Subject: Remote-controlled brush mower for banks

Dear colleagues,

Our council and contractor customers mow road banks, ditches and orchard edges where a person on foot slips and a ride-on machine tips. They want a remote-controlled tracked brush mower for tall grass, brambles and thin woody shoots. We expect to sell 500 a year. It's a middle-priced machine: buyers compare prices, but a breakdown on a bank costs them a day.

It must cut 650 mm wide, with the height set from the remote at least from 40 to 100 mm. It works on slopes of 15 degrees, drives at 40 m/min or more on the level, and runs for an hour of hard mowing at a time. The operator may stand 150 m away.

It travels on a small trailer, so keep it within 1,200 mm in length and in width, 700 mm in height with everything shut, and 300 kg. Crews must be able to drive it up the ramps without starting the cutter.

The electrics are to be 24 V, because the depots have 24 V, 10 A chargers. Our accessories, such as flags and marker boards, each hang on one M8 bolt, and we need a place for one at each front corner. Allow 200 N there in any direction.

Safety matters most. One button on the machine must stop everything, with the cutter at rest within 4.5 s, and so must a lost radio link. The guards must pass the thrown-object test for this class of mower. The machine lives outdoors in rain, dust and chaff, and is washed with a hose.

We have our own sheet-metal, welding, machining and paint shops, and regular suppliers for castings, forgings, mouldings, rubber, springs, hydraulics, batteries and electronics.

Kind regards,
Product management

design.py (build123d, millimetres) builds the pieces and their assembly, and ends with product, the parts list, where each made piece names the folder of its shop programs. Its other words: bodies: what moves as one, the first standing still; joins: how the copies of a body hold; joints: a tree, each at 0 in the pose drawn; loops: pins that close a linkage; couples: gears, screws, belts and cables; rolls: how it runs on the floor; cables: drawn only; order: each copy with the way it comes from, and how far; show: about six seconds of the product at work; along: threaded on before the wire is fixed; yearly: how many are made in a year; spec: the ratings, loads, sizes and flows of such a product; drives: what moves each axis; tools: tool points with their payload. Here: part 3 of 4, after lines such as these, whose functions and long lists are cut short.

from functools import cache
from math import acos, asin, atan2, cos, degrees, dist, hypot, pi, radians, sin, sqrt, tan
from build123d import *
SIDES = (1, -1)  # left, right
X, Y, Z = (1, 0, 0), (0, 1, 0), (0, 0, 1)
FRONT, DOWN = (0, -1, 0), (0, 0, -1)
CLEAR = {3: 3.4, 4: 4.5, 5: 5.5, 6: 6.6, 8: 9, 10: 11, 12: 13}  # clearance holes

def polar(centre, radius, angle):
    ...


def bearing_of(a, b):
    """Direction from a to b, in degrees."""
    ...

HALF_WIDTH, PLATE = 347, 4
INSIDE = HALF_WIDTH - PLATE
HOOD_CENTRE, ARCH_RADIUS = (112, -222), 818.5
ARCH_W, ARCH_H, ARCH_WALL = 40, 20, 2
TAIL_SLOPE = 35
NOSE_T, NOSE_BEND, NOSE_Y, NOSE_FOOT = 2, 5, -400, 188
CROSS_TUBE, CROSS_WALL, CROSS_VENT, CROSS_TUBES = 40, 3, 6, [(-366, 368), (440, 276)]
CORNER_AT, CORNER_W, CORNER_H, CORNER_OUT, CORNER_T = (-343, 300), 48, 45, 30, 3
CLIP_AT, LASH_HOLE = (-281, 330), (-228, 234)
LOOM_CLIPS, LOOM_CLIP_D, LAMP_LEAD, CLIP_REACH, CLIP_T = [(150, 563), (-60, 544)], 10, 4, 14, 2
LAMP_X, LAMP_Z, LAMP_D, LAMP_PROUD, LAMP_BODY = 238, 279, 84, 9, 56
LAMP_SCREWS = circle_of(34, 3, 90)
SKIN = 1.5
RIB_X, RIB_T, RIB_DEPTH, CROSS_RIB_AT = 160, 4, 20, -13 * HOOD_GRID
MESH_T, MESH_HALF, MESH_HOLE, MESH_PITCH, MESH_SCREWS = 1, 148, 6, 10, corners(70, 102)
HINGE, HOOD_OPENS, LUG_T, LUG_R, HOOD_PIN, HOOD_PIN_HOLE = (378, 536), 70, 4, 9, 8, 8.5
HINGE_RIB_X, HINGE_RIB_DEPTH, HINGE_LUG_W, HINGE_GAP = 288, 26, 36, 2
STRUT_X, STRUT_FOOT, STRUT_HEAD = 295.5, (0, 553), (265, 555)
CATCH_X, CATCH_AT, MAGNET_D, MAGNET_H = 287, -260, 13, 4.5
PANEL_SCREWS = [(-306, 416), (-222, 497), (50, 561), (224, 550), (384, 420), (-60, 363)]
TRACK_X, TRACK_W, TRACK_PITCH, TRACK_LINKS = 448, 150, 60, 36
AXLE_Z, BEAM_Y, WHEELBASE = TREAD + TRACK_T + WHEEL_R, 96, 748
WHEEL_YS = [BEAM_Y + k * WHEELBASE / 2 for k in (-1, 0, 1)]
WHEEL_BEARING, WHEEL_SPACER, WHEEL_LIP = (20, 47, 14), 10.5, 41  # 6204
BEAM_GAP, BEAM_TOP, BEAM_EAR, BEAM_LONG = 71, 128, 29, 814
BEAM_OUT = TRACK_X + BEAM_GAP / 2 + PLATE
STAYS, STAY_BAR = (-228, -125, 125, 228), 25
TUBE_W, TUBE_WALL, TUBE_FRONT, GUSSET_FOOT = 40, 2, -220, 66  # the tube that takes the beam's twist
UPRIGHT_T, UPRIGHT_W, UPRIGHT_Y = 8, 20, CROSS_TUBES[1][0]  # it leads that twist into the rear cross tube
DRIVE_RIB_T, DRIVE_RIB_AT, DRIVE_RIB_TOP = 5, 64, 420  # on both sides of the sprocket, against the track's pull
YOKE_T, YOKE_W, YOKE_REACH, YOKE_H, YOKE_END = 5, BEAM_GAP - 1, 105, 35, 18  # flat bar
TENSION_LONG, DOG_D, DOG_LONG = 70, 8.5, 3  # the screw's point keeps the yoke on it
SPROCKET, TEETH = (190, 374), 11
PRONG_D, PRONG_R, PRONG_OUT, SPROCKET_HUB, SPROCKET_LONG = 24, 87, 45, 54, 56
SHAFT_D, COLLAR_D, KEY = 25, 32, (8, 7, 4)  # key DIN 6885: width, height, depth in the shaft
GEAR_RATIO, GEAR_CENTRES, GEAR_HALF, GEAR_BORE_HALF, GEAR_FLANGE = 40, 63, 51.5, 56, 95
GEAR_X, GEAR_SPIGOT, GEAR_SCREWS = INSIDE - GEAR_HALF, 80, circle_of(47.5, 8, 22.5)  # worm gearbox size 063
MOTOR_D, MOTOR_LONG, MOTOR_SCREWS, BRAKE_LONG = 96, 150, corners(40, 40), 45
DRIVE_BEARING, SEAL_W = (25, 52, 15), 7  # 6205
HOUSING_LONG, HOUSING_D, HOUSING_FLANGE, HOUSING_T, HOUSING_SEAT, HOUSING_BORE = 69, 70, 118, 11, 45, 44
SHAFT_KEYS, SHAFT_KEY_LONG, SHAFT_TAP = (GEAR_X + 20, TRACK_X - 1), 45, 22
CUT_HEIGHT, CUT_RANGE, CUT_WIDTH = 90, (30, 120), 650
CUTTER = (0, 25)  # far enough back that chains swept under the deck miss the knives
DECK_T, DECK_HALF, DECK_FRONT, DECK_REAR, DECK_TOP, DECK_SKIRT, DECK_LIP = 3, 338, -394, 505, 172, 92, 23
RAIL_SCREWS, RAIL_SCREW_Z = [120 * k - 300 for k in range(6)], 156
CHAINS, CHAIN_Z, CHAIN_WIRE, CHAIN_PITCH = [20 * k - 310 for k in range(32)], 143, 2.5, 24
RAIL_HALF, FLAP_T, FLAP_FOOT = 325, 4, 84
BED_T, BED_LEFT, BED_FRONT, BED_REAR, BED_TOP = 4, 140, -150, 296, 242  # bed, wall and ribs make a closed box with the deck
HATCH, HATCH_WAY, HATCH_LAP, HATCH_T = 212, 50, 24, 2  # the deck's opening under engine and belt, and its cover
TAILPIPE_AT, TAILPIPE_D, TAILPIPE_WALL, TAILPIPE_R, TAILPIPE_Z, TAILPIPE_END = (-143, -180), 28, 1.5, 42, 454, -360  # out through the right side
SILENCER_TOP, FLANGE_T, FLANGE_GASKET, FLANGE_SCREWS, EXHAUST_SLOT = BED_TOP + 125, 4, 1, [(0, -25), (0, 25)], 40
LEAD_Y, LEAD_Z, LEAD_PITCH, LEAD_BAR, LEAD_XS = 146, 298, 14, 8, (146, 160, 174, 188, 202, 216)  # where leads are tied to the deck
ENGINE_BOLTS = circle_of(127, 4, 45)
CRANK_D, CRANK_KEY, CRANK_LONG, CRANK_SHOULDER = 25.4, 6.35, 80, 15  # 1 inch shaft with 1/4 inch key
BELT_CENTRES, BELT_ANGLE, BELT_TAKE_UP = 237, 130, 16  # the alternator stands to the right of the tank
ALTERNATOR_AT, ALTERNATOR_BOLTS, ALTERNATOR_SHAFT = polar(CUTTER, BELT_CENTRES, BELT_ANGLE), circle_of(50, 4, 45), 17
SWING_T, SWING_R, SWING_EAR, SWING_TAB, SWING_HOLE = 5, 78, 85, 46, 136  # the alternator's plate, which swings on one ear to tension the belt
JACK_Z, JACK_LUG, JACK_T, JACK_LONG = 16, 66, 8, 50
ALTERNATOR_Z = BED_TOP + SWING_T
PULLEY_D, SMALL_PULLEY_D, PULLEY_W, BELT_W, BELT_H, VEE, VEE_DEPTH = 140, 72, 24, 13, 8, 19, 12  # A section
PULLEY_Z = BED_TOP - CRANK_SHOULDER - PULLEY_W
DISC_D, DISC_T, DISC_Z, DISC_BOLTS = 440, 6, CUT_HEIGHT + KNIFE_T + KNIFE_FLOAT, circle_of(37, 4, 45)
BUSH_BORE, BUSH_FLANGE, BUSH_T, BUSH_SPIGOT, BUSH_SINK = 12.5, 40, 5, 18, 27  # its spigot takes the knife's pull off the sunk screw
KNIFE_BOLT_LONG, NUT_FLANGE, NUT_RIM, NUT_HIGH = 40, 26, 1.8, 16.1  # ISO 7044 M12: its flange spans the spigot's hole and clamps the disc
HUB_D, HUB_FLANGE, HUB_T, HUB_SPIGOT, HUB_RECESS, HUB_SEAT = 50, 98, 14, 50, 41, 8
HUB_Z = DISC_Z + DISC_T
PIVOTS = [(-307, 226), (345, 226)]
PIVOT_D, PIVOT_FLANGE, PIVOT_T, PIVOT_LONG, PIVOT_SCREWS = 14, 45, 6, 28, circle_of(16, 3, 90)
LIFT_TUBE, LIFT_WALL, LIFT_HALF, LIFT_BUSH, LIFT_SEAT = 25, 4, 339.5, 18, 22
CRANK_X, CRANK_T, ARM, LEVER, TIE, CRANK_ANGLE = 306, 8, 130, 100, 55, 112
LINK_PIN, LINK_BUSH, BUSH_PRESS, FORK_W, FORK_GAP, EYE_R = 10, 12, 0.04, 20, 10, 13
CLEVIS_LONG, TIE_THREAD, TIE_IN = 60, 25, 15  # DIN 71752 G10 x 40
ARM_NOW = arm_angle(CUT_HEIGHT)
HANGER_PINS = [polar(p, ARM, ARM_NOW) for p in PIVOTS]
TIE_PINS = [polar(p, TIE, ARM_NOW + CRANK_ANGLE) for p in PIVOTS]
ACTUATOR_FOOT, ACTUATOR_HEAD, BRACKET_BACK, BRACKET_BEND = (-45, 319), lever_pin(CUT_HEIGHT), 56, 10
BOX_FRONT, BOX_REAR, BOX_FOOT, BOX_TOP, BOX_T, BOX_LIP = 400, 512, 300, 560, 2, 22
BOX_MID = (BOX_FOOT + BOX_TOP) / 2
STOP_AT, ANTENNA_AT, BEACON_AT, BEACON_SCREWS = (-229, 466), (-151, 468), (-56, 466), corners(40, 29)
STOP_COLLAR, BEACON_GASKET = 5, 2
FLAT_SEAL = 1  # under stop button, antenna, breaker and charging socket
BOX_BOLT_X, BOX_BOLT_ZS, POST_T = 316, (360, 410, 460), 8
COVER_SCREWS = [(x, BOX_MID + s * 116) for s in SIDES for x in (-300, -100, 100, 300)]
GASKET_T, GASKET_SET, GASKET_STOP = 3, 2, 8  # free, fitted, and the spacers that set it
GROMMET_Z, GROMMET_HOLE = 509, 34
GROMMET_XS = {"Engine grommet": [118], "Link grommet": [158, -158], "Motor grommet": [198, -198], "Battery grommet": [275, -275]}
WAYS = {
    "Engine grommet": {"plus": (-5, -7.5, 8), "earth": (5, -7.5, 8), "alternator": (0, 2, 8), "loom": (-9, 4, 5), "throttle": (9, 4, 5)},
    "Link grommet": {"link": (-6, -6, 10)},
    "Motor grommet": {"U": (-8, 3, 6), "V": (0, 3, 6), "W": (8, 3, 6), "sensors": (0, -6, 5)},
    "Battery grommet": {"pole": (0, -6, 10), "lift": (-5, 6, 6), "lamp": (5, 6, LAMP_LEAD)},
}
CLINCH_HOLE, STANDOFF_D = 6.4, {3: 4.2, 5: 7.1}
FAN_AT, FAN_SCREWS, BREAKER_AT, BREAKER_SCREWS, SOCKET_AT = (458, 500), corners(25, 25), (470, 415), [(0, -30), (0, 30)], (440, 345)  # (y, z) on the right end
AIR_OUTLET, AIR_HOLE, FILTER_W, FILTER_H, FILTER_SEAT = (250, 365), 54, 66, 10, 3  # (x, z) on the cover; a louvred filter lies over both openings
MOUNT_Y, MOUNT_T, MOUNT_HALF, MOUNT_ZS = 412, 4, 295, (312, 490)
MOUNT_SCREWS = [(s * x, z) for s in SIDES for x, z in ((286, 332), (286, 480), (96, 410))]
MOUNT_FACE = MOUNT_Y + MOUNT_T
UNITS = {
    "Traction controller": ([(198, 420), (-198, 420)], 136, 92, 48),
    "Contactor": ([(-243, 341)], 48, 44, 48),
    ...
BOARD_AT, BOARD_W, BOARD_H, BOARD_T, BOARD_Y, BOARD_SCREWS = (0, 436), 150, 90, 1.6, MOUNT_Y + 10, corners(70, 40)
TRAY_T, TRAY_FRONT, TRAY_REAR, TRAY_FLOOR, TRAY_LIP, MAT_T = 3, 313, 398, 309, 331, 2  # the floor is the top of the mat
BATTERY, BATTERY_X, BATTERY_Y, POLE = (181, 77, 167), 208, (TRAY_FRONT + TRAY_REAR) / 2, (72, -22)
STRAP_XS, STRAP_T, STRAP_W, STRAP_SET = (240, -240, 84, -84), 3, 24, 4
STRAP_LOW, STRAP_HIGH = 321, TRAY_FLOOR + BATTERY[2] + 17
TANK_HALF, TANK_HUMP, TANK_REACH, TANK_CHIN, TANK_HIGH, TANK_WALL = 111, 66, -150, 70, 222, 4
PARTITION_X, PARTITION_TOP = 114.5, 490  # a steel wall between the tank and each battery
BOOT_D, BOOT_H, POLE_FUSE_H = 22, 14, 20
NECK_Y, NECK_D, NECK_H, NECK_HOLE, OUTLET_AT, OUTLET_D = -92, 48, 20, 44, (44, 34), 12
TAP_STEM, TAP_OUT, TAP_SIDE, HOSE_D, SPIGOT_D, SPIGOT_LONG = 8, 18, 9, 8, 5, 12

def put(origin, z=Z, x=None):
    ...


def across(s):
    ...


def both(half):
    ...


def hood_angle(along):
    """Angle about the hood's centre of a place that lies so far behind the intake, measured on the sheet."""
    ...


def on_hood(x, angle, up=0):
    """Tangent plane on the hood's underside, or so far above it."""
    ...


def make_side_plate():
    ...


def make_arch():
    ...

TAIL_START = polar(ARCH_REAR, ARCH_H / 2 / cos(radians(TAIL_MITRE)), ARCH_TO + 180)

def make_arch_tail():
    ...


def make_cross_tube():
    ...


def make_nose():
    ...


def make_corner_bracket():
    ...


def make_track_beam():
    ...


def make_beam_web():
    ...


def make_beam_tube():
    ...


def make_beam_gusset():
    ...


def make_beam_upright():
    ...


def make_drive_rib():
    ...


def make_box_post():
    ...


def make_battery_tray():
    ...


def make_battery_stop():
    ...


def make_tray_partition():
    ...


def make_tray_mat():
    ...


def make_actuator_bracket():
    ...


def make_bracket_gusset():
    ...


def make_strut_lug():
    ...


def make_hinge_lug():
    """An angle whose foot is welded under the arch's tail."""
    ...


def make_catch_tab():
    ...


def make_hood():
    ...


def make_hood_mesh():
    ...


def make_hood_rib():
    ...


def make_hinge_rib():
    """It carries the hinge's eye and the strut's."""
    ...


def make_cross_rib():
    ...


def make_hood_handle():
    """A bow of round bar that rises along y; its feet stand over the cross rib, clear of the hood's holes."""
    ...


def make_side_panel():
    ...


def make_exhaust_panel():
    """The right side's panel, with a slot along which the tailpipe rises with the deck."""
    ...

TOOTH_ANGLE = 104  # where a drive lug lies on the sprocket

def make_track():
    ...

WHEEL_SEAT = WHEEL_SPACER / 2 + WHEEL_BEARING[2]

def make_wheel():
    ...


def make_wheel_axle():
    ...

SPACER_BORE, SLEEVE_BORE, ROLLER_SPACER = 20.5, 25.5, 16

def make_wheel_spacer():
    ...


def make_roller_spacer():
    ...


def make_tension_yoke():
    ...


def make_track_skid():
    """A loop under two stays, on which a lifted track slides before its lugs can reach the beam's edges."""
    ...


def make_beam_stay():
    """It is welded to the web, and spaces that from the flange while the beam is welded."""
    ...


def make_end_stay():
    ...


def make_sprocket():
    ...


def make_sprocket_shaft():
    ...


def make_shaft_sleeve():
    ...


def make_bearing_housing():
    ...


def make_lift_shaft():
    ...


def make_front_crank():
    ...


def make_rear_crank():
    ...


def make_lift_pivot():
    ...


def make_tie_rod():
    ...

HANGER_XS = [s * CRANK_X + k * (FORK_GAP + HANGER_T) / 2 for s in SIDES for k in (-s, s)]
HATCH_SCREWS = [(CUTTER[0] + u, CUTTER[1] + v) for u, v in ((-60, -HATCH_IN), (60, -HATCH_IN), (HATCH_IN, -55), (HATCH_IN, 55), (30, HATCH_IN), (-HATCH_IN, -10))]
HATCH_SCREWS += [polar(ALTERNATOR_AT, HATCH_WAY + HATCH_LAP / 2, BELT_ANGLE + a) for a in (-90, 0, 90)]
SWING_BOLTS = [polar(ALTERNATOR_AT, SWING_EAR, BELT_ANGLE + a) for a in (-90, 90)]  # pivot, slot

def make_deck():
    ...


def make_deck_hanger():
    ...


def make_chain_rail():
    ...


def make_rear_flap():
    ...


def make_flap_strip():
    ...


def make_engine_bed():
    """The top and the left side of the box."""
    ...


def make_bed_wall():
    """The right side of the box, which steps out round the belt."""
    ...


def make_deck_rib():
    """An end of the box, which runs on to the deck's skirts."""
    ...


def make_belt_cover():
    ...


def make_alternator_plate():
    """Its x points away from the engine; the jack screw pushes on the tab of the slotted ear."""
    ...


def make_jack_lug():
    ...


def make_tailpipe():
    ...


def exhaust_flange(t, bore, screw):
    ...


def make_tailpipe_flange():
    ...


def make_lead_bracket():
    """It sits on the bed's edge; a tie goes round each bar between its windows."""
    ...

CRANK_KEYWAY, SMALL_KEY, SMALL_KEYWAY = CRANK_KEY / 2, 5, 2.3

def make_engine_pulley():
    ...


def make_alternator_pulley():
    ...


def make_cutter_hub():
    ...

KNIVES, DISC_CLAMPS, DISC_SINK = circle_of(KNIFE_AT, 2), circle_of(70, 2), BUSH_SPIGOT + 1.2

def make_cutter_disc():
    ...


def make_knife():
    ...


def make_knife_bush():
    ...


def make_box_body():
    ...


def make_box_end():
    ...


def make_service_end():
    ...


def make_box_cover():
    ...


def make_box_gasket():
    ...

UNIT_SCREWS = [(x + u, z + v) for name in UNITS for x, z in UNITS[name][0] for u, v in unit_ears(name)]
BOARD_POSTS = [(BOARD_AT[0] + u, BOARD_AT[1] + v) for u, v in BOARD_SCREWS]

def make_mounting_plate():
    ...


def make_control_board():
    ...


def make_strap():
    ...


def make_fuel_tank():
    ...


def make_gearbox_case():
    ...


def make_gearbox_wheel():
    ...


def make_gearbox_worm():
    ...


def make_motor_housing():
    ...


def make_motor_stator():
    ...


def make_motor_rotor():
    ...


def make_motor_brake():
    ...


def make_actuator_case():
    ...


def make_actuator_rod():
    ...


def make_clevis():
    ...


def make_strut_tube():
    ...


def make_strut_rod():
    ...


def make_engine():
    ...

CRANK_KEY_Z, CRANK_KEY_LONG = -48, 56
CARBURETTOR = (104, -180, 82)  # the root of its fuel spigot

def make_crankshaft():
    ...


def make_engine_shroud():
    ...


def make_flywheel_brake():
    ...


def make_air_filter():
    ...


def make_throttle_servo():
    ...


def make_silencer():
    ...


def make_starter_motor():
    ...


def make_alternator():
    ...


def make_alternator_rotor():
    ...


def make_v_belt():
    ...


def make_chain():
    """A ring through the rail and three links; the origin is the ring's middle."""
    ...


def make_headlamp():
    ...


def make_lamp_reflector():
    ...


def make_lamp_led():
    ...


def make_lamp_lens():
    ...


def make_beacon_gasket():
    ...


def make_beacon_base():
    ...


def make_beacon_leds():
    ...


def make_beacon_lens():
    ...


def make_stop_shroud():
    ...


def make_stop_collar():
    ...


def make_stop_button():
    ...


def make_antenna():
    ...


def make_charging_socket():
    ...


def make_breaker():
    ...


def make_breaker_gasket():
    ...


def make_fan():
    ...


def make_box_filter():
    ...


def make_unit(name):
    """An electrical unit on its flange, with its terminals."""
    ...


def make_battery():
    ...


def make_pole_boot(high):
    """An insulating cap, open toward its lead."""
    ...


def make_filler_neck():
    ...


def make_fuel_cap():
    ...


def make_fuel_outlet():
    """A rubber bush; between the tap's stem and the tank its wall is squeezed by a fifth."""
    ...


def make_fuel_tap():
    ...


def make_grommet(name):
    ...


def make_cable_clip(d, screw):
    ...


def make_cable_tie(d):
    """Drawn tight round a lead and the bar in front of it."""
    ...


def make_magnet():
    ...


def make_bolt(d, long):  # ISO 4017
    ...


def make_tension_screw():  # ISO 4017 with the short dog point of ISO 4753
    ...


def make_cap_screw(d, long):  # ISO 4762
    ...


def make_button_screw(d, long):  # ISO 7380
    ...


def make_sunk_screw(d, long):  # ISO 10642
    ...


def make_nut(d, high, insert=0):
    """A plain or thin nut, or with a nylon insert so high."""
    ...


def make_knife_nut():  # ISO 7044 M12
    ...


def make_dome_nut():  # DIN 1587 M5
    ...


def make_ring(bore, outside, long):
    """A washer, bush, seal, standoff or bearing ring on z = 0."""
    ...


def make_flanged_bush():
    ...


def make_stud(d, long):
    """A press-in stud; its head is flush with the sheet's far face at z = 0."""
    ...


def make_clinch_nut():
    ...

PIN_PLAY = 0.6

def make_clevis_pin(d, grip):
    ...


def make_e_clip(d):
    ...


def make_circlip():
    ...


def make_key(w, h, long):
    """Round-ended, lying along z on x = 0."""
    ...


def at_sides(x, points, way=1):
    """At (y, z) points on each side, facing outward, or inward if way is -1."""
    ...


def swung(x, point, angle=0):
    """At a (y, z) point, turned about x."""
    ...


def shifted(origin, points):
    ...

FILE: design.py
def on_wall(y, points, way=Y):
    """At (x, z) points of an upright plane across the machine."""
    return [put((x, y, z), way, (-way[1], 0, 0)) for x, z in points]


def on_level(z, points, way=Z):
    return [put((x, y, z), way, X) for x, y in points]


def on_end(x, points, way=-1):
    """At (y, z) points of the box's right end."""
    return [put((x, y, z), across(way), (0, way, 0)) for y, z in points]


AXLES, STAY_POINTS = [(y, AXLE_Z) for y in WHEEL_YS], [(BEAM_Y + y, AXLE_Z) for y in STAYS]
IDLERS = [(s, y, k) for s in SIDES for y, k in ((WHEEL_YS[0], 1), (WHEEL_YS[2], -1))]  # side, axle, and the way to the beam's middle
WEB_IN = 2 * TRACK_X - BEAM_OUT
LAMPS = [(s * LAMP_X, LAMP_Z) for s in SIDES]
LAMP_BOLTS = [p for lamp in LAMPS for p in shifted(lamp, LAMP_SCREWS)]
RAIL_POINTS = [(x, RAIL_SCREW_Z) for x in RAIL_SCREWS]
WORM = (SPROCKET[0], SPROCKET[1] + GEAR_CENTRES)
MOTOR_AT = (SPROCKET[0] - GEAR_FLANGE, WORM[1])
KEY_ANGLE = TOOTH_ANGLE - 360 / TEETH * 3
RAM_ANGLE, STRUT_ANGLE = bearing_of(ACTUATOR_HEAD, ACTUATOR_FOOT), bearing_of(STRUT_FOOT, STRUT_HEAD)
LINK_POINTS = [*HANGER_PINS, *TIE_PINS, ACTUATOR_HEAD, ACTUATOR_FOOT]
HOOD_GRIP = RIB_T + LUG_T + 2 * HINGE_GAP  # at the hinges it leaves a gap to spare, for the widths of two weldments
HOOD_PINS = [(s * (HINGE_RIB_X - RIB_T / 2), HINGE, s) for s in SIDES] + [(STRUT_X - 2.5, STRUT_FOOT, 1), (STRUT_X + 2.5 - HOOD_GRIP, STRUT_HEAD, 1)]  # the head's face, and the way the shank points
CLIPS = [put((s * INSIDE, *CLIP_AT), across(-s), (0, -s, 0)) for s in SIDES]
LOOM_PLACES = [put((s * INSIDE, *p), across(-s), (0, s, 0)) for s in SIDES for p in LOOM_CLIPS]
TIED = dict(zip(("plus", "earth", "alternator", "loom", "throttle", "hose"), LEAD_XS))
FUEL_OUT = (OUTLET_AT[0] + TAP_SIDE, BATTERY_Y - BATTERY[1] / 2 - TAP_OUT, TRAY_FLOOR + OUTLET_AT[1])
FUEL_IN = (CARBURETTOR[0], CUTTER[1] + CARBURETTOR[1], BED_TOP + CARBURETTOR[2])
POLES = [(s * BATTERY_X + k * POLE[0], BATTERY_Y + POLE[1]) for s in SIDES for k in SIDES]  # minus and plus of the left battery, then of the right
SPROCKET_PLACES = [put((s * TRACK_X, *SPROCKET), across(s), (0, *polar((0, 0), 1, KEY_ANGLE))) for s in SIDES]
TANK_AT = Pos(0, BATTERY_Y, TRAY_FLOOR)
ENGINE_AT = Pos(*CUTTER, BED_TOP)
SWING_AT = Pos(*ALTERNATOR_AT, BED_TOP) * Rot(Z=BELT_ANGLE)
KNIFE_PIVOTS = shifted(CUTTER, KNIVES)
END_X = -HALF_WIDTH


def on_shaft(x, off=0):
    """On each sprocket shaft, x from the machine's middle, and off its axis toward the keys."""
    return [place * Pos(off, 0, x - TRACK_X) for place in SPROCKET_PLACES]


def in_wheels(*offsets, axles=AXLES):
    """On each axle, so far outward of the track's middle."""
    return [put((s * (TRACK_X + u), *p), across(s), Y) for s in SIDES for p in axles for u in offsets]


def grommet_places(name):
    """On the right they are turned round, so that their leads mirror the left ones'."""
    return [on_wall(BOX_FRONT + BOX_T * (x < 0), [(x, GROMMET_Z)], Y if x > 0 else FRONT)[0] for x in GROMMET_XS[name]]


def facing(x, points):
    """On a beam's outer flange and on its web."""
    return [put((s * (TRACK_X + k * x), *p), across(s * k), Y) for s in SIDES for k in (1, -1) for p in points]


def unit_places(name):
    return on_wall(MOUNT_FACE, UNITS[name][0])


FLANGE_OUT = BEAM_OUT - TRACK_X
AT = {
    "Side plate": [Pos(INSIDE, 0, 0), Pos(-HALF_WIDTH, 0, 0)],
    "Arch": [Pos(s * (INSIDE - ARCH_W / 2), 0, 0) for s in SIDES],
    "Arch tail": [swung(s * (INSIDE - ARCH_W / 2), TAIL_START, -TAIL_SLOPE) for s in SIDES],
    "Cross tube": [swung(0, p) for p in CROSS_TUBES],
    "Nose": [Location()],
    "Battery tray": [Location()],
    "Battery stop": [Pos(s * (BATTERY_X + BATTERY[0] / 2 + 1 + TRAY_T / 2), BATTERY_Y, TRAY_FLOOR) for s in SIDES],
    "Tray partition": [Pos(s * PARTITION_X, BATTERY_Y, TRAY_FLOOR) for s in SIDES],
    "Corner bracket": [Pos(s * HALF_WIDTH, *CORNER_AT) * Rot(Z=90 - 90 * s) for s in SIDES],
    "Track beam": [Pos(s * TRACK_X, BEAM_Y, AXLE_Z) * Rot(Z=90 - 90 * s) for s in SIDES],
    "Beam web": [Pos(s * (WEB_IN + PLATE / 2), BEAM_Y, AXLE_Z) for s in SIDES],
    "Beam tube": [Pos(s * (HALF_WIDTH + TUBE_W / 2), TUBE_FRONT, BEAM_TOP + TUBE_W / 2) for s in SIDES],
    "Beam gusset": [Pos(s * HALF_WIDTH, TUBE_FRONT - PLATE / 2, BEAM_TOP) * Rot(Z=90 - 90 * s) for s in SIDES],
    "Beam upright": [Pos(s * HALF_WIDTH, UPRIGHT_Y, BEAM_TOP) * Rot(Z=90 - 90 * s) for s in SIDES],
    "Drive rib": [Pos(s * HALF_WIDTH, SPROCKET[0] + y, BEAM_TOP + TUBE_W) * Rot(Z=90 - 90 * s) for s in SIDES for y in both(DRIVE_RIB_AT)],
    "Box post": [Pos(s * BOX_BOLT_X, BOX_FRONT, BOX_BOLT_ZS[1]) * Rot(Y=90 + 90 * s) for s in SIDES],
    "Actuator bracket": [Pos(s * CRANK_X, *ACTUATOR_FOOT) * Rot(Y=90 - 90 * s) for s in SIDES],
    "Bracket gusset": [Pos(s * CRANK_X, *ACTUATOR_FOOT) * Rot(Y=90 - 90 * s) for s in SIDES],
    "Hinge lug": [swung(s * (HINGE_RIB_X + RIB_T / 2 + HINGE_GAP), HINGE, -TAIL_SLOPE) * Rot(Z=90 - 90 * s) for s in SIDES],
    "Strut lug": [swung(INSIDE - ARCH_W - LUG_T / 2, STRUT_FOOT, bearing_of(HOOD_CENTRE, STRUT_FOOT) - 90)],
    "Catch tab": [on_hood(s * CATCH_X, hood_angle(CATCH_AT), -MAGNET_H - 0.1).location * Rot(Z=90 + 90 * s) for s in SIDES],
    "Catch magnet": [on_hood(s * CATCH_X, hood_angle(CATCH_AT), -MAGNET_H - 0.1).location for s in SIDES],
    "Side panel": [Pos(HALF_WIDTH, 0, 0)],
    "Exhaust panel": [Pos(-HALF_WIDTH - SKIN, 0, 0)],
    "Panel screw": at_sides(HALF_WIDTH + SKIN, PANEL_SCREWS),
    "Clip screw": at_sides(HALF_WIDTH, [CLIP_AT]),
    "Cable clip": CLIPS,
    "Clip nut": [clip * Pos(0, 0, CLIP_T) for clip in CLIPS],
    "Loom clip": LOOM_PLACES,
    "Loom screw": [clip * Pos(0, 0, CLIP_T) for clip in LOOM_PLACES],
    "Headlamp": on_wall(NOSE_Y - NOSE_T, LAMPS, FRONT),
    "Lamp screw": on_wall(NOSE_Y - NOSE_T - LAMP_PROUD + 2.5, LAMP_BOLTS, FRONT),
    "Lamp nut": on_wall(NOSE_Y, LAMP_BOLTS),
    # running gear
    "Track": [Pos(s * TRACK_X, 0, 0) for s in SIDES],
    "Beam stay": [Pos(s * TRACK_X, *p) * Rot(Z=90 - 90 * s) for s in SIDES for p in STAY_POINTS[1:3]],
    "End stay": [Pos(s * TRACK_X, *p) * Rot(Z=90 - 90 * s) for s in SIDES for p in STAY_POINTS[::3]],
    "Track skid": [Pos(s * TRACK_X, BEAM_Y, AXLE_Z) * Rot(Z=90 + 90 * k) for s, _, k in IDLERS],
    "Stay bolt": at_sides(BEAM_OUT, STAY_POINTS),
    "Tension yoke": [Pos(s * TRACK_X, y, AXLE_Z) * Rot(Z=90 - 90 * k) for s, y, k in IDLERS],
    "Tension screw": [put((s * TRACK_X, y + k * (YOKE_REACH + TENSION_LONG - DOG_LONG), AXLE_Z), (0, k, 0), X) for s, y, k in IDLERS],
    "Track wheel": in_wheels(0),
    "Wheel bearing outer ring": in_wheels(-WHEEL_SEAT, WHEEL_SPACER / 2),
    "Wheel circlip": in_wheels(WHEEL_SEAT),
    "Wheel spacer": in_wheels(-WHEEL_SPACER / 2) + in_wheels(-WHEEL_SEAT - WHEEL_SPACER, WHEEL_SEAT, axles=AXLES[::2]),
    "Roller spacer": in_wheels(-WHEEL_SEAT - ROLLER_SPACER, WHEEL_SEAT, axles=AXLES[1:2]),
    "Wheel axle": in_wheels(0),
    "Axle washer": facing(FLANGE_OUT, AXLES),
    "Axle nut": facing(FLANGE_OUT + 3, AXLES),
    # track drive
    "Gearbox case": [swung(s * GEAR_X, SPROCKET) for s in SIDES],
    "Gearbox wheel": on_shaft(GEAR_X),
    "Gearbox worm": [swung(s * GEAR_X, WORM) for s in SIDES],
    "Motor housing": [swung(s * GEAR_X, MOTOR_AT) for s in SIDES],

    "Motor screw": [p for s in SIDES for p in on_wall(MOTOR_AT[0] - 10, shifted((s * GEAR_X, MOTOR_AT[1]), MOTOR_SCREWS), FRONT)],
    "Bearing housing": at_sides(HALF_WIDTH, [SPROCKET]),
    "Housing screw": at_sides(HALF_WIDTH + HOUSING_T, shifted(SPROCKET, GEAR_SCREWS)),
    "Sprocket shaft": on_shaft(0),
    "Shaft sleeve": on_shaft(GEAR_X + GEAR_BORE_HALF),
    "Shaft bearing outer ring": on_shaft(HALF_WIDTH + HOUSING_SEAT),
    "Shaft seal": on_shaft(HALF_WIDTH + HOUSING_LONG - SEAL_W - 1),
    "Shaft key": [p for x in SHAFT_KEYS for p in on_shaft(x, SHAFT_D / 2 - KEY[2])],
    "Sprocket": SPROCKET_PLACES,
    "Shaft washer": at_sides(GEAR_X - GEAR_BORE_HALF, [SPROCKET], -1) + at_sides(TRACK_X + SPROCKET_LONG / 2, [SPROCKET]),
    "Shaft bolt": at_sides(GEAR_X - GEAR_BORE_HALF - 3, [SPROCKET], -1) + at_sides(TRACK_X + SPROCKET_LONG / 2 + 3, [SPROCKET]),
    # lift
    "Lift shaft": [swung(0, p) for p in PIVOTS],
    "Front crank": [swung(s * CRANK_X, PIVOTS[0], ARM_NOW) for s in SIDES],
    "Rear crank": [swung(s * CRANK_X, PIVOTS[1], ARM_NOW) for s in SIDES],
    "Lift bush": at_sides(LIFT_HALF, PIVOTS),
    "Lift pivot": [put((s * HALF_WIDTH, *p), across(s), (0, s, 0)) for s in SIDES for p in PIVOTS],
    "Pivot screw": at_sides(HALF_WIDTH + PIVOT_T, [p for pivot in PIVOTS for p in shifted(pivot, PIVOT_SCREWS)]),
    "Link bush": at_sides(CRANK_X - CRANK_T / 2, LINK_POINTS),
    "Link pin": at_sides(CRANK_X - FORK_W / 2, LINK_POINTS, -1),
    "Link clip": at_sides(CRANK_X + FORK_W / 2 + PIN_PLAY, LINK_POINTS),
    "Tie rod": [swung(s * CRANK_X, polar(TIE_PINS[0], dist(*PIVOTS) / 2, 0), 90) for s in SIDES],
    "Tie clevis": [swung(s * CRANK_X, p, a) for s in SIDES for p, a in zip(TIE_PINS, (0, 180))],
    "Tie nut": [put((s * CRANK_X, y + k * CLEVIS_LONG, z), (0, k, 0), X) for s in SIDES for (y, z), k in zip(TIE_PINS, (1, -1))],
    "Actuator case": [swung(s * CRANK_X, ACTUATOR_FOOT, RAM_ANGLE) * Rot(Y=90 - 90 * s) for s in SIDES],
    "Actuator rod": [swung(s * CRANK_X, ACTUATOR_HEAD, RAM_ANGLE) for s in SIDES],
    # deck
    "Deck": [Location()],
    "Deck hanger": [swung(x, p) for x in HANGER_XS for p in HANGER_PINS],
    "Chain rail": [Pos(0, DECK_FRONT + DECK_T, 0)],
    "Chain": [Pos(x, DECK_FRONT + 1.5 * DECK_T, CHAIN_Z - 8.6) for x in CHAINS],
    "Rail screw": on_wall(DECK_FRONT, RAIL_POINTS, FRONT),
    "Rail nut": on_wall(DECK_FRONT + 2 * DECK_T, RAIL_POINTS),
    "Rear flap": [Pos(0, DECK_REAR - DECK_T, 0)],
    "Flap strip": [Pos(0, DECK_REAR - DECK_T - FLAP_T, 0)],
    "Flap screw": on_wall(DECK_REAR, RAIL_POINTS),
    "Flap nut": on_wall(DECK_REAR - 2 * DECK_T - FLAP_T, RAIL_POINTS, FRONT),
    "Engine bed": [Location()],
    "Bed wall": [Location()],
    "Deck rib": [Pos(0, y, 0) for y in (BED_FRONT - DECK_T / 2, BED_REAR + DECK_T / 2)],
    "Lead bracket": [Pos(0, LEAD_Y - BED_T / 2, 0)],
    "Lead tie": [Pos(TIED[lead], LEAD_Y, LEAD_Z) for lead in ("plus", "earth", "alternator", "hose")],
    "Loom tie": [Pos(TIED[lead], LEAD_Y, LEAD_Z) for lead in ("loom", "throttle")],
    "Belt cover": [Pos(0, 0, DECK_TOP - DECK_T)],
    "Belt cover nut": on_level(DECK_TOP, HATCH_SCREWS),
    "Belt cover screw": on_level(DECK_TOP - DECK_T - HATCH_T, HATCH_SCREWS, DOWN),
    "Engine": [ENGINE_AT],
    "Engine bolt": on_level(BED_TOP - BED_T, shifted(CUTTER, ENGINE_BOLTS), DOWN),
    "Crankshaft key": [ENGINE_AT * Pos(CRANK_D / 2 - CRANK_KEY + CRANK_KEYWAY - 0.2, 0, CRANK_KEY_Z)],
    "Tailpipe gasket": on_level(SILENCER_TOP, [TAILPIPE_AT]),
    "Tailpipe": on_level(SILENCER_TOP + FLANGE_GASKET, [TAILPIPE_AT]),
    "Tailpipe screw": on_level(SILENCER_TOP + FLANGE_GASKET + FLANGE_T, shifted(TAILPIPE_AT, FLANGE_SCREWS)),
    "Alternator plate": [SWING_AT],
    "Swing nut": on_level(BED_TOP - BED_T, SWING_BOLTS, DOWN),
    "Swing washer": on_level(ALTERNATOR_Z, SWING_BOLTS),
    "Swing bolt": on_level(ALTERNATOR_Z + 1.6, SWING_BOLTS),
    "Jack lug": [SWING_AT * Pos(-JACK_LUG, SWING_EAR, 0)],
    "Jack screw": [SWING_AT * put((-SWING_TAB - JACK_LONG, SWING_EAR, JACK_Z), across(-1), Y)],
    "Jack nut": [SWING_AT * put((-JACK_LUG - JACK_T, SWING_EAR, JACK_Z), across(-1), Y)],
    "Alternator": [Pos(*ALTERNATOR_AT, ALTERNATOR_Z)],
    "Alternator bolt": on_level(BED_TOP, shifted(ALTERNATOR_AT, ALTERNATOR_BOLTS), DOWN),
    "Engine pulley": [Pos(*CUTTER, PULLEY_Z)],
    "Alternator pulley": [Pos(*ALTERNATOR_AT, PULLEY_Z)],
    "Pulley nut": on_level(PULLEY_Z, [ALTERNATOR_AT], DOWN),
    "V-belt": [Pos(0, 0, PULLEY_Z + PULLEY_W / 2)],
    "Cutter hub": [Pos(*CUTTER, HUB_Z)],
    "Hub washer": on_level(HUB_Z + HUB_SEAT, [CUTTER], DOWN),
    "Hub bolt": on_level(HUB_Z + HUB_SEAT - 5, [CUTTER], DOWN),
    "Cutter disc": [Pos(*CUTTER, DISC_Z)],
    "Disc bolt": on_level(DISC_Z, shifted(CUTTER, DISC_BOLTS), DOWN),
    "Knife": [Pos(*p, CUT_HEIGHT) * Rot(Z=bearing_of(CUTTER, p)) for p in KNIFE_PIVOTS],
    "Knife bush": on_level(CUT_HEIGHT, KNIFE_PIVOTS),
    "Knife bolt": on_level(CUT_HEIGHT - BUSH_T, KNIFE_PIVOTS, DOWN),
    "Knife nut": on_level(HUB_Z, KNIFE_PIVOTS),
    # control box
    "Box body": [Location()],
    "Box end": [Pos(HALF_WIDTH, 0, BOX_MID) * Rot(Y=180)],
    "Service end": [Pos(END_X, 0, BOX_MID)],
    "Cover nut": on_wall(BOX_REAR - BOX_T, COVER_SCREWS, FRONT),
    "Strap nut": on_wall(BOX_FRONT + BOX_T, [(x, STRAP_HIGH) for x in STRAP_XS]),
    "Plate standoff": on_wall(BOX_FRONT, MOUNT_SCREWS),
    "Box bolt": on_wall(BOX_FRONT + BOX_T + 1.6, [(s * BOX_BOLT_X, z) for s in SIDES for z in BOX_BOLT_ZS]),
    "Box washer": on_wall(BOX_FRONT + BOX_T, [(s * BOX_BOLT_X, z) for s in SIDES for z in BOX_BOLT_ZS]),
    **{name: grommet_places(name) for name in WAYS},
    "Mounting plate": [Pos(0, MOUNT_Y, 0)],
    "Plate screw": on_wall(MOUNT_FACE, MOUNT_SCREWS),
    **{name: unit_places(name) for name in UNITS},
    "Unit screw": on_wall(MOUNT_FACE + 3, UNIT_SCREWS),
    "Board standoff": on_wall(MOUNT_Y, BOARD_POSTS),
    "Control board": on_wall(BOARD_Y, [BOARD_AT]),
    "Board screw": on_wall(BOARD_Y + BOARD_T, BOARD_POSTS),
    "Stop shroud": on_level(BOX_TOP + STOP_COLLAR, [STOP_AT]),
    "Stop gasket": on_level(BOX_TOP, [STOP_AT]),
    "Stop nut": on_level(BOX_TOP - BOX_T, [STOP_AT], DOWN),
    "Antenna": on_level(BOX_TOP, [ANTENNA_AT]),
    "Antenna nut": on_level(BOX_TOP - BOX_T, [ANTENNA_AT], DOWN),
    "Beacon base": on_level(BOX_TOP + BEACON_GASKET, [BEACON_AT]),
    "Beacon screw": on_level(BOX_TOP + BEACON_GASKET + 6, shifted(BEACON_AT, BEACON_SCREWS)),
    "Beacon nut": on_level(BOX_TOP - BOX_T, shifted(BEACON_AT, BEACON_SCREWS), DOWN),
    "Breaker": on_end(END_X + BOX_T, [BREAKER_AT]),
    "Breaker screw": on_end(END_X, shifted(BREAKER_AT, BREAKER_SCREWS)),
    "Charging socket": on_end(END_X, [SOCKET_AT]),
    "Socket nut": on_end(END_X + BOX_T, [SOCKET_AT], 1),
    "Fan": on_end(END_X + BOX_T, [FAN_AT], 1),
    "Box filter": on_end(END_X, [FAN_AT]) + on_wall(BOX_REAR + GASKET_SET + BOX_T, [AIR_OUTLET]),
    "Fan screw": on_end(END_X - FILTER_SEAT, shifted(FAN_AT, FAN_SCREWS)),
    "Fan nut": on_end(END_X + BOX_T + 20, shifted(FAN_AT, FAN_SCREWS), 1),
    "Box gasket": [Pos(0, BOX_REAR, 0)],
    "Gasket spacer": on_wall(BOX_REAR, COVER_SCREWS),
    "Box cover": [Pos(0, BOX_REAR + GASKET_SET, 0)],
    "Cover screw": on_wall(BOX_REAR + GASKET_SET + BOX_T, COVER_SCREWS),
    "Filter screw": on_wall(BOX_REAR + GASKET_SET + BOX_T + FILTER_SEAT, shifted(AIR_OUTLET, FAN_SCREWS)),
    "Filter nut": on_wall(BOX_REAR + GASKET_SET, shifted(AIR_OUTLET, FAN_SCREWS), FRONT),
    # batteries and tank
    "Battery": [Pos(s * BATTERY_X, BATTERY_Y, TRAY_FLOOR) for s in SIDES],
    "Pole boot": on_level(TRAY_FLOOR + BATTERY[2], POLES[::2]),
    "Pole fuse": on_level(TRAY_FLOOR + BATTERY[2], POLES[1::2]),
    "Tray mat": [Pos(x, BATTERY_Y, TRAY_FLOOR) for x in (BATTERY_X, -BATTERY_X, 0)],
    "Fuel tank": [TANK_AT],
    "Filler neck": [TANK_AT * Pos(0, NECK_Y, TANK_HIGH)],
    "Fuel cap": [TANK_AT * Pos(0, NECK_Y, TANK_HIGH + NECK_H)],
    "Fuel outlet": [TANK_AT * put((OUTLET_AT[0], -BATTERY[1] / 2, OUTLET_AT[1]), FRONT, X)],
    "Hose clip": [put(FUEL_OUT, X) * Pos(0, 0, 3), put(FUEL_IN, Y) * Pos(0, 0, 3)],
    "Strap": [Pos(x, 0, 0) for x in STRAP_XS],
    "Strap stud": on_wall(TRAY_FRONT + TRAY_T, [(x, STRAP_LOW) for x in STRAP_XS], FRONT),
    "Strap lock nut": on_wall(TRAY_FRONT - STRAP_T, [(x, STRAP_LOW) for x in STRAP_XS], FRONT),
    "Strap top screw": on_wall(BOX_FRONT - STRAP_T, [(x, STRAP_HIGH) for x in STRAP_XS], FRONT),
    # hood
    "Hood": [Location()],
    "Hood rib": [Pos(s * RIB_X, 0, 0) for s in SIDES],
    "Cross rib": [on_hood(0, hood_angle(CROSS_RIB_AT)).location],
    "Hood handle": [on_hood(0, hood_angle(CROSS_RIB_AT), SKIN).location * Rot(X=90)],
    "Hinge rib": [Pos(s * HINGE_RIB_X, 0, 0) for s in SIDES],
    "Hood mesh": [Location()],
    "Mesh screw": [on_hood(x, hood_angle(s), -MESH_T).location * Rot(X=180) for x, s in MESH_SCREWS],
    "Mesh nut": [on_hood(x, hood_angle(s), SKIN).location for x, s in MESH_SCREWS],
    "Strut tube": [swung(STRUT_X, STRUT_FOOT, STRUT_ANGLE)],
    "Strut rod": [swung(STRUT_X, STRUT_HEAD, STRUT_ANGLE)],
    "Hood pin": [put((x, *p), across(-k), Y) for x, p, k in HOOD_PINS],
    "Hood clip": [put((x + k * (HOOD_GRIP + PIN_PLAY), *p), across(k), Y) for x, p, k in HOOD_PINS],
}
# These stand where the piece named before them does.
for first, others in {
    "Headlamp": ["Lamp reflector", "Lamp LED", "Lamp lens"],
    "Wheel bearing outer ring": ["Wheel bearing inner ring"],
    "Shaft bearing outer ring": ["Shaft bearing inner ring"],
    "Motor housing": ["Motor stator", "Motor rotor", "Motor brake"],
    "Tailpipe": ["Tailpipe flange"],
    "Stop shroud": ["Stop collar", "Stop button"],
    "Engine": ["Crankshaft", "Engine shroud", "Flywheel brake", "Air filter", "Throttle servo", "Silencer", "Starter motor"],
    "Antenna": ["Antenna gasket"],
    "Breaker": ["Breaker gasket"],
    "Charging socket": ["Socket gasket"],
    "Alternator": ["Alternator rotor"],
    "Fuel outlet": ["Fuel tap"],
    "Beacon base": ["Beacon gasket", "Beacon LEDs", "Beacon lens"],
}.items():
    AT.update({name: AT[first] for name in others})


def copies(name, piece):
    return [place * piece for place in AT[name]]


if __name__ == "__main__":
    assembly = Compound(children=[
        *copies("Side plate", make_side_plate()),  # Side plate
        *copies("Arch", make_arch()),  # Arch
        *copies("Arch tail", make_arch_tail()),  # Arch tail
        *copies("Cross tube", make_cross_tube()),  # Cross tube
        *copies("Nose", make_nose()),  # Nose
        *copies("Battery tray", make_battery_tray()),  # Battery tray
        *copies("Battery stop", make_battery_stop()),  # Battery stop
        *copies("Tray partition", make_tray_partition()),  # Tray partition
        *copies("Corner bracket", make_corner_bracket()),  # Corner bracket
        *copies("Track beam", make_track_beam()),  # Track beam
        *copies("Beam web", make_beam_web()),  # Beam web
        *copies("Beam tube", make_beam_tube()),  # Beam tube
        *copies("Beam gusset", make_beam_gusset()),  # Beam gusset
        *copies("Beam upright", make_beam_upright()),  # Beam upright
        *copies("Drive rib", make_drive_rib()),  # Drive rib
        *copies("Box post", make_box_post()),  # Box post
        *copies("Actuator bracket", make_actuator_bracket()),  # Actuator bracket
        *copies("Bracket gusset", make_bracket_gusset()),  # Bracket gusset
        *copies("Hinge lug", make_hinge_lug()),  # Hinge lug
        *copies("Strut lug", make_strut_lug()),  # Strut lug
        *copies("Catch tab", make_catch_tab()),  # Catch tab
        *copies("Catch magnet", make_magnet()),  # Catch magnet
        *copies("Side panel", make_side_panel()),  # Side panel
        *copies("Exhaust panel", make_exhaust_panel()),  # Exhaust panel
        *copies("Panel screw", make_button_screw(4, 6)),  # Panel screw
        *copies("Clip screw", make_button_screw(5, 14)),  # Clip screw
        *copies("Cable clip", make_cable_clip(LAMP_LEAD, 5)),  # Cable clip
        *copies("Clip nut", make_nut(5, 4.7, 1.5)),  # Clip nut
        *copies("Loom clip", make_cable_clip(LOOM_CLIP_D, 3)),  # Loom clip
        *copies("Loom screw", make_button_screw(3, 5)),  # Loom screw
        *copies("Headlamp", make_headlamp()),  # Headlamp
        *copies("Lamp reflector", make_lamp_reflector()),  # Lamp reflector
        *copies("Lamp LED", make_lamp_led()),  # Lamp LED
        *copies("Lamp lens", make_lamp_lens()),  # Lamp lens
        *copies("Lamp screw", make_button_screw(4, 16)),  # Lamp screw
        *copies("Lamp nut", make_nut(4, 3.2, 1.8)),  # Lamp nut
        *copies("Track", make_track()),  # Track
        *copies("Beam stay", make_beam_stay()),  # Beam stay
        *copies("End stay", make_end_stay()),  # End stay
        *copies("Track skid", make_track_skid()),  # Track skid
        *copies("Stay bolt", make_bolt(10, 20)),  # Stay bolt
        *copies("Tension yoke", make_tension_yoke()),  # Tension yoke
        *copies("Tension screw", make_tension_screw()),  # Tension screw
        *copies("Track wheel", make_wheel()),  # Track wheel
        *copies("Wheel bearing outer ring", make_ring(28.7, 47, 14)),  # Wheel bearing outer ring
        *copies("Wheel bearing inner ring", make_ring(20, 28.6, 14)),  # Wheel bearing inner ring
        *copies("Wheel circlip", make_circlip()),  # Wheel circlip
        *copies("Wheel spacer", make_wheel_spacer()),  # Wheel spacer
        *copies("Roller spacer", make_roller_spacer()),  # Roller spacer
        *copies("Wheel axle", make_wheel_axle()),  # Wheel axle
        *copies("Axle washer", make_ring(17, 30, 3)),  # Axle washer
        *copies("Axle nut", make_nut(16, 14.8, 4.8)),  # Axle nut
        *copies("Gearbox case", make_gearbox_case()),  # Gearbox case
        *copies("Gearbox wheel", make_gearbox_wheel()),  # Gearbox wheel
        *copies("Gearbox worm", make_gearbox_worm()),  # Gearbox worm
        *copies("Motor housing", make_motor_housing()),  # Motor housing
        *copies("Motor stator", make_motor_stator()),  # Motor stator
        *copies("Motor rotor", make_motor_rotor()),  # Motor rotor
        *copies("Motor brake", make_motor_brake()),  # Motor brake
        *copies("Motor screw", make_cap_screw(6, 20)),  # Motor screw
        *copies("Bearing housing", make_bearing_housing()),  # Bearing housing
        *copies("Housing screw", make_cap_screw(8, 30)),  # Housing screw
        *copies("Sprocket shaft", make_sprocket_shaft()),  # Sprocket shaft
        *copies("Shaft sleeve", make_shaft_sleeve()),  # Shaft sleeve
        *copies("Shaft bearing outer ring", make_ring(33.7, 52, 15)),  # Shaft bearing outer ring
        *copies("Shaft bearing inner ring", make_ring(25, 33.6, 15)),  # Shaft bearing inner ring
        *copies("Shaft seal", make_ring(COLLAR_D, DRIVE_BEARING[1], SEAL_W)),  # Shaft seal
        *copies("Shaft key", make_key(KEY[0], KEY[1], SHAFT_KEY_LONG)),  # Shaft key
        *copies("Sprocket", make_sprocket()),  # Sprocket
        *copies("Shaft washer", make_ring(11, 34, 3)),  # Shaft washer
        *copies("Shaft bolt", make_bolt(10, 20)),  # Shaft bolt
        *copies("Lift shaft", make_lift_shaft()),  # Lift shaft
        *copies("Front crank", make_front_crank()),  # Front crank
        *copies("Rear crank", make_rear_crank()),  # Rear crank
        *copies("Lift bush", make_flanged_bush()),  # Lift bush
        *copies("Lift pivot", make_lift_pivot()),  # Lift pivot
        *copies("Pivot screw", make_button_screw(4, 10)),  # Pivot screw
        *copies("Link bush", make_ring(LINK_PIN + 0.03, LINK_BUSH + BUSH_PRESS, CRANK_T)),  # Link bush
        *copies("Link pin", make_clevis_pin(LINK_PIN, FORK_W)),  # Link pin
        *copies("Link clip", make_e_clip(LINK_PIN)),  # Link clip
        *copies("Tie rod", make_tie_rod()),  # Tie rod
        *copies("Tie clevis", make_clevis()),  # Tie clevis
        *copies("Tie nut", make_nut(10, 5)),  # Tie nut
        *copies("Actuator case", make_actuator_case()),  # Actuator case
        *copies("Actuator rod", make_actuator_rod()),  # Actuator rod
        *copies("Deck", make_deck()),  # Deck
        *copies("Deck hanger", make_deck_hanger()),  # Deck hanger
        *copies("Chain rail", make_chain_rail()),  # Chain rail
        *copies("Chain", make_chain()),  # Chain
        *copies("Rail screw", make_cap_screw(5, 14)),  # Rail screw
        *copies("Rail nut", make_nut(5, 4.7, 1.5)),  # Rail nut
        *copies("Rear flap", make_rear_flap()),  # Rear flap
        *copies("Flap strip", make_flap_strip()),  # Flap strip
        *copies("Flap screw", make_cap_screw(5, 18)),  # Flap screw
        *copies("Flap nut", make_nut(5, 4.7, 1.5)),  # Flap nut
        *copies("Engine bed", make_engine_bed()),  # Engine bed
        *copies("Bed wall", make_bed_wall()),  # Bed wall
        *copies("Deck rib", make_deck_rib()),  # Deck rib
        *copies("Lead bracket", make_lead_bracket()),  # Lead bracket
        *copies("Lead tie", make_cable_tie(8)),  # Lead tie
        *copies("Loom tie", make_cable_tie(5)),  # Loom tie
        *copies("Belt cover", make_belt_cover()),  # Belt cover
        *copies("Belt cover nut", make_clinch_nut()),  # Belt cover nut
        *copies("Belt cover screw", make_button_screw(5, 10)),  # Belt cover screw
        *copies("Engine", make_engine()),  # Engine
        *copies("Crankshaft", make_crankshaft()),  # Crankshaft
        *copies("Engine shroud", make_engine_shroud()),  # Engine shroud
        *copies("Flywheel brake", make_flywheel_brake()),  # Flywheel brake
        *copies("Air filter", make_air_filter()),  # Air filter
        *copies("Throttle servo", make_throttle_servo()),  # Throttle servo
        *copies("Silencer", make_silencer()),  # Silencer
        *copies("Starter motor", make_starter_motor()),  # Starter motor
        *copies("Engine bolt", make_bolt(10, 25)),  # Engine bolt
        *copies("Crankshaft key", make_key(CRANK_KEY, CRANK_KEY, CRANK_KEY_LONG)),  # Crankshaft key
        *copies("Tailpipe gasket", exhaust_flange(FLANGE_GASKET, TAILPIPE_D - 2 * TAILPIPE_WALL, CLEAR[6])),  # Tailpipe gasket
        *copies("Tailpipe", make_tailpipe()),  # Tailpipe
        *copies("Tailpipe flange", make_tailpipe_flange()),  # Tailpipe flange
        *copies("Tailpipe screw", make_cap_screw(6, 16)),  # Tailpipe screw
        *copies("Alternator plate", make_alternator_plate()),  # Alternator plate
        *copies("Swing nut", make_nut(8, 6.5)),  # Swing nut
        *copies("Swing washer", make_ring(8.4, 16, 1.6)),  # Swing washer
        *copies("Swing bolt", make_bolt(8, 20)),  # Swing bolt
        *copies("Jack lug", make_jack_lug()),  # Jack lug
        *copies("Jack screw", make_bolt(8, JACK_LONG)),  # Jack screw
        *copies("Jack nut", make_nut(8, 4)),  # Jack nut
        *copies("Alternator", make_alternator()),  # Alternator
        *copies("Alternator rotor", make_alternator_rotor()),  # Alternator rotor
        *copies("Alternator bolt", make_bolt(8, 20)),  # Alternator bolt
        *copies("Engine pulley", make_engine_pulley()),  # Engine pulley
        *copies("Alternator pulley", make_alternator_pulley()),  # Alternator pulley
        *copies("Pulley nut", make_nut(14, 7)),  # Pulley nut
        *copies("V-belt", make_v_belt()),  # V-belt
        *copies("Cutter hub", make_cutter_hub()),  # Cutter hub
        *copies("Hub washer", make_ring(13, 35, 5)),  # Hub washer
        *copies("Hub bolt", make_bolt(11.11, 82.5)),  # Hub bolt
        *copies("Cutter disc", make_cutter_disc()),  # Cutter disc
        *copies("Disc bolt", make_bolt(10, 20)),  # Disc bolt
        *copies("Knife", make_knife()),  # Knife
        *copies("Knife bush", make_knife_bush()),  # Knife bush
        *copies("Knife bolt", make_sunk_screw(12, KNIFE_BOLT_LONG)),  # Knife bolt
        *copies("Knife nut", make_knife_nut()),  # Knife nut
        *copies("Box body", make_box_body()),  # Box body
        *copies("Box end", make_box_end()),  # Box end
        *copies("Service end", make_service_end()),  # Service end
        *copies("Cover nut", make_clinch_nut()),  # Cover nut
        *copies("Strap nut", make_clinch_nut()),  # Strap nut
        *copies("Plate standoff", make_ring(5, STANDOFF_D[5], MOUNT_Y - BOX_FRONT)),  # Plate standoff
        *copies("Box bolt", make_bolt(8, 12)),  # Box bolt
        *copies("Box washer", make_ring(8.4, 16, 1.6)),  # Box washer
        *copies("Engine grommet", make_grommet("Engine grommet")),  # Engine grommet
        *copies("Link grommet", make_grommet("Link grommet")),  # Link grommet
        *copies("Motor grommet", make_grommet("Motor grommet")),  # Motor grommet
        *copies("Battery grommet", make_grommet("Battery grommet")),  # Battery grommet
        *copies("Mounting plate", make_mounting_plate()),  # Mounting plate
        *copies("Plate screw", make_cap_screw(5, 10)),  # Plate screw
        *copies("Traction controller", make_unit("Traction controller")),  # Traction controller
        *copies("Contactor", make_unit("Contactor")),  # Contactor
        *copies("Fuse block", make_unit("Fuse block")),  # Fuse block
        *copies("Starter relay", make_unit("Starter relay")),  # Starter relay
        *copies("Lift controller", make_unit("Lift controller")),  # Lift controller
        *copies("Tilt sensor", make_unit("Tilt sensor")),  # Tilt sensor
        *copies("Receiver", make_unit("Receiver")),  # Receiver
        *copies("Unit screw", make_cap_screw(4, 8)),  # Unit screw
        *copies("Board standoff", make_ring(3, STANDOFF_D[3], BOARD_Y - MOUNT_Y)),  # Board standoff
        *copies("Control board", make_control_board()),  # Control board
        *copies("Board screw", make_cap_screw(3, 8)),  # Board screw
        *copies("Stop shroud", make_stop_shroud()),  # Stop shroud
        *copies("Stop collar", make_stop_collar()),  # Stop collar
        *copies("Stop gasket", make_ring(22, 66, FLAT_SEAL)),  # Stop gasket
        *copies("Stop button", make_stop_button()),  # Stop button
        *copies("Stop nut", make_nut(22, 5)),  # Stop nut
        *copies("Antenna", make_antenna()),  # Antenna
        *copies("Antenna gasket", make_ring(12, 46, FLAT_SEAL)),  # Antenna gasket
        *copies("Antenna nut", make_nut(12, 6)),  # Antenna nut
        *copies("Beacon base", make_beacon_base()),  # Beacon base
        *copies("Beacon gasket", make_beacon_gasket()),  # Beacon gasket
        *copies("Beacon LEDs", make_beacon_leds()),  # Beacon LEDs
        *copies("Beacon lens", make_beacon_lens()),  # Beacon lens
        *copies("Beacon screw", make_button_screw(4, 16)),  # Beacon screw
        *copies("Beacon nut", make_nut(4, 3.2, 1.8)),  # Beacon nut
        *copies("Breaker", make_breaker()),  # Breaker
        *copies("Breaker gasket", make_breaker_gasket()),  # Breaker gasket
        *copies("Breaker screw", make_button_screw(5, 10)),  # Breaker screw
        *copies("Charging socket", make_charging_socket()),  # Charging socket
        *copies("Socket gasket", make_ring(22, 30, FLAT_SEAL)),  # Socket gasket
        *copies("Socket nut", make_nut(22, 5)),  # Socket nut
        *copies("Fan", make_fan()),  # Fan
        *copies("Box filter", make_box_filter()),  # Box filter
        *copies("Fan screw", make_button_screw(4, 30)),  # Fan screw
        *copies("Fan nut", make_nut(4, 3.2, 1.8)),  # Fan nut
        *copies("Box gasket", make_box_gasket()),  # Box gasket
        *copies("Gasket spacer", make_ring(5.3, GASKET_STOP, GASKET_SET)),  # Gasket spacer
        *copies("Box cover", make_box_cover()),  # Box cover
        *copies("Cover screw", make_button_screw(5, 10)),  # Cover screw
        *copies("Filter screw", make_button_screw(4, 12)),  # Filter screw
        *copies("Filter nut", make_nut(4, 3.2, 1.8)),  # Filter nut
        *copies("Tray mat", make_tray_mat()),  # Tray mat
        *copies("Battery", make_battery()),  # Battery
        *copies("Pole boot", make_pole_boot(BOOT_H)),  # Pole boot
        *copies("Pole fuse", make_pole_boot(POLE_FUSE_H)),  # Pole fuse
        *copies("Fuel tank", make_fuel_tank()),  # Fuel tank
        *copies("Filler neck", make_filler_neck()),  # Filler neck
        *copies("Fuel cap", make_fuel_cap()),  # Fuel cap
        *copies("Fuel outlet", make_fuel_outlet()),  # Fuel outlet
        *copies("Fuel tap", make_fuel_tap()),  # Fuel tap
        *copies("Hose clip", make_ring(HOSE_D, HOSE_D + 1.4, 6)),  # Hose clip
        *copies("Strap", make_strap()),  # Strap
        *copies("Strap stud", make_stud(5, 15)),  # Strap stud
        *copies("Strap lock nut", make_nut(5, 4.7, 1.5)),  # Strap lock nut
        *copies("Strap top screw", make_button_screw(5, 8)),  # Strap top screw

        *copies("Hood", make_hood()),  # Hood
        *copies("Hood rib", make_hood_rib()),  # Hood rib
        *copies("Cross rib", make_cross_rib()),  # Cross rib
        *copies("Hood handle", make_hood_handle()),  # Hood handle
        *copies("Hinge rib", make_hinge_rib()),  # Hinge rib
        *copies("Hood mesh", make_hood_mesh()),  # Hood mesh
        *copies("Mesh screw", make_button_screw(5, 8)),  # Mesh screw
        *copies("Mesh nut", make_dome_nut()),  # Mesh nut
        *copies("Strut tube", make_strut_tube()),  # Strut tube
        *copies("Strut rod", make_strut_rod()),  # Strut rod
        *copies("Hood pin", make_clevis_pin(HOOD_PIN, HOOD_GRIP)),  # Hood pin
        *copies("Hood clip", make_e_clip(HOOD_PIN)),  # Hood clip
    ])


# ---- Product ----
S235, S355, DC01, C45, IRON, ALUMINIUM = "mild steel S235", "structural steel S355", "steel DC01", "steel C45", "cast iron", "aluminium 6061-T6"
GREY, RED, BLACK, ZINC, BLACK_PLASTIC = "#464b52 paint", "#dc1a22 paint", "#161618 paint", "zinc steel", "black plastic"
MOTOR = "brushless motor 24 V 1200 W 3000 rpm with Hall encoder, 4 N m spring brake and plug"
GEARBOX = f"worm gearbox size 063, {GEAR_RATIO}:1, hollow shaft 25"
ACTUATOR = "linear actuator 24 V 1500 N, stroke 75, self-locking, with limit switches and potentiometer"
ENGINE = ("four-stroke petrol engine 352 cc 7.2 kW, vertical shaft, with 24 V starter, pulse fuel pump, 24 V throttle servo, speed sensor, spark arrester, "
          "and a 16 N m spring brake on the flywheel that earths the magneto and is lifted by 24 V")
ALTERNATOR = "enclosed brushless alternator 28 V 1500 W with regulator"
GUARD = "guard for a 22 mm emergency stop button, with its collar"
BREAKER = "main switch and circuit breaker 24 V 150 A, with its panel seal"
LAMP, BEACON, STRUT = "LED headlamp 24 V 10 W", "amber LED beacon 24 V 3 W", "gas spring 250 N, stroke 105"


def made(folder, material, finish, **more):
    return {"folder": folder, "material": material, "finish": finish, **more}


def bought(name, finish=None, grams=None, **more):
    return {"bought": name, **({"finish": finish, "grams": grams} if finish else {}), **more}


def locked(screw):
    return bought(f"{screw} with thread lock")


def thread(male, d, pitch, start, end):
    return {"male": male, "d": d, "pitch": pitch, "from": start, "to": end}


PANEL_NUT = bought("panel nut M22 x 1.5", BLACK_PLASTIC, 2, threads=[thread(False, 22, 1.5, (0, 0, 0), (0, 0, 5))])
GEARBOX_THREADS = [thread(False, 8, 1.25, (s * GEAR_HALF, y, z), (s * (GEAR_HALF - 18), y, z)) for s in SIDES for y, z in GEAR_SCREWS] + [
    thread(False, 6, 1, (x, -GEAR_FLANGE, GEAR_CENTRES + z), (x, 10 - GEAR_FLANGE, GEAR_CENTRES + z)) for x, z in MOTOR_SCREWS]
SILENCER_SCREWS = [(x - CUTTER[0], y - CUTTER[1]) for x, y in shifted(TAILPIPE_AT, FLANGE_SCREWS)]


def some(name, *numbers):
    return [f"{name}-{n}" for n in numbers]


def every(*names):
    return [f"{name}-{n + 1}" for name in names for n in range(len(AT[name]))]


def side(k, *names):
    """The left (0) or right (1) half of each piece's copies."""
    return [copy for name in names for copy in every(name)[k * len(AT[name]) // 2:(k + 1) * len(AT[name]) // 2]]


def link(k, *numbers):
    """Link pins and clips of a side, numbered as LINK_POINTS."""
    return [side(k, name)[n] for name in ("Link pin", "Link clip") for n in numbers]


def pairs(first, second, how):
    return [[a, b, how] for a, b in zip(first, second)]


def onto(many, one, how):
    return [[a, one, how] for a in many]


NAMES = ("left", "right")
WHEELS = [f"{hand} {wheel}" for hand in NAMES for wheel in ("front idler", "roller", "rear idler")]
ENGINE_PIECES = ["Engine", "Engine shroud", "Flywheel brake", "Air filter", "Throttle servo", "Silencer", "Starter motor"]
DECK_PIECES = ["Deck", "Deck hanger", "Chain rail", "Chain", "Rail screw", "Rail nut", "Rear flap", "Flap strip", "Flap screw", "Flap nut", "Engine bed", "Bed wall", "Deck rib", "Lead bracket", "Lead tie", "Loom tie",
               "Belt cover", "Belt cover nut", "Belt cover screw", *ENGINE_PIECES, "Engine bolt", "Tailpipe gasket", "Tailpipe", "Tailpipe flange", "Tailpipe screw",
               "Alternator plate", "Swing nut", "Swing washer", "Swing bolt", "Jack lug", "Jack screw", "Jack nut", "Alternator", "Alternator bolt", "V-belt"]
BODIES = {
    "frame": [],
    "front lift shaft": some("Lift shaft", 1) + every("Front crank") + some("Lift bush", 1, 3) + [side(k, "Link bush")[n] for k in (0, 1) for n in (0, 2, 4)],
    "rear lift shaft": some("Lift shaft", 2) + every("Rear crank") + some("Lift bush", 2, 4) + [side(k, "Link bush")[n] for k in (0, 1) for n in (1, 3)],
    "deck": every(*DECK_PIECES) + link(0, 0, 1) + link(1, 0, 1) + ["Hose clip-2"],
    "cutter": every("Crankshaft", "Crankshaft key", "Engine pulley", "Cutter hub", "Hub washer", "Hub bolt", "Cutter disc", "Disc bolt", "Knife bush", "Knife bolt", "Knife nut"),
    "knife 1": ["Knife-1"],
    "knife 2": ["Knife-2"],
    "alternator rotor": every("Alternator rotor", "Alternator pulley", "Pulley nut"),
    "hood": every("Hood", "Hood rib", "Cross rib", "Hood handle", "Hinge rib", "Hood mesh", "Mesh screw", "Mesh nut") + ["Hood pin-4", "Hood clip-4"],
    "strut tube": ["Strut tube-1"],
    "strut rod": ["Strut rod-1"],
    **{name: [f"Track wheel-{n + 1}", f"Wheel circlip-{n + 1}", *some("Wheel bearing outer ring", 2 * n + 1, 2 * n + 2)] for n, name in enumerate(WHEELS)},
}
for k, hand in enumerate(NAMES):
    BODIES[f"{hand} sprocket"] = side(k, "Sprocket", "Sprocket shaft", "Shaft sleeve", "Shaft bearing inner ring", "Gearbox wheel") + [f"{name}-{k + n}" for name in ("Shaft key", "Shaft washer", "Shaft bolt") for n in (1, 3)]
    BODIES[f"{hand} rotor"] = side(k, "Motor rotor", "Gearbox worm")
    BODIES[f"{hand} tie rod"] = side(k, "Tie rod", "Tie clevis", "Tie nut") + link(k, 2, 3)
    BODIES[f"{hand} actuator case"] = side(k, "Actuator case") + link(k, 5)
    BODIES[f"{hand} actuator rod"] = side(k, "Actuator rod") + link(k, 4)
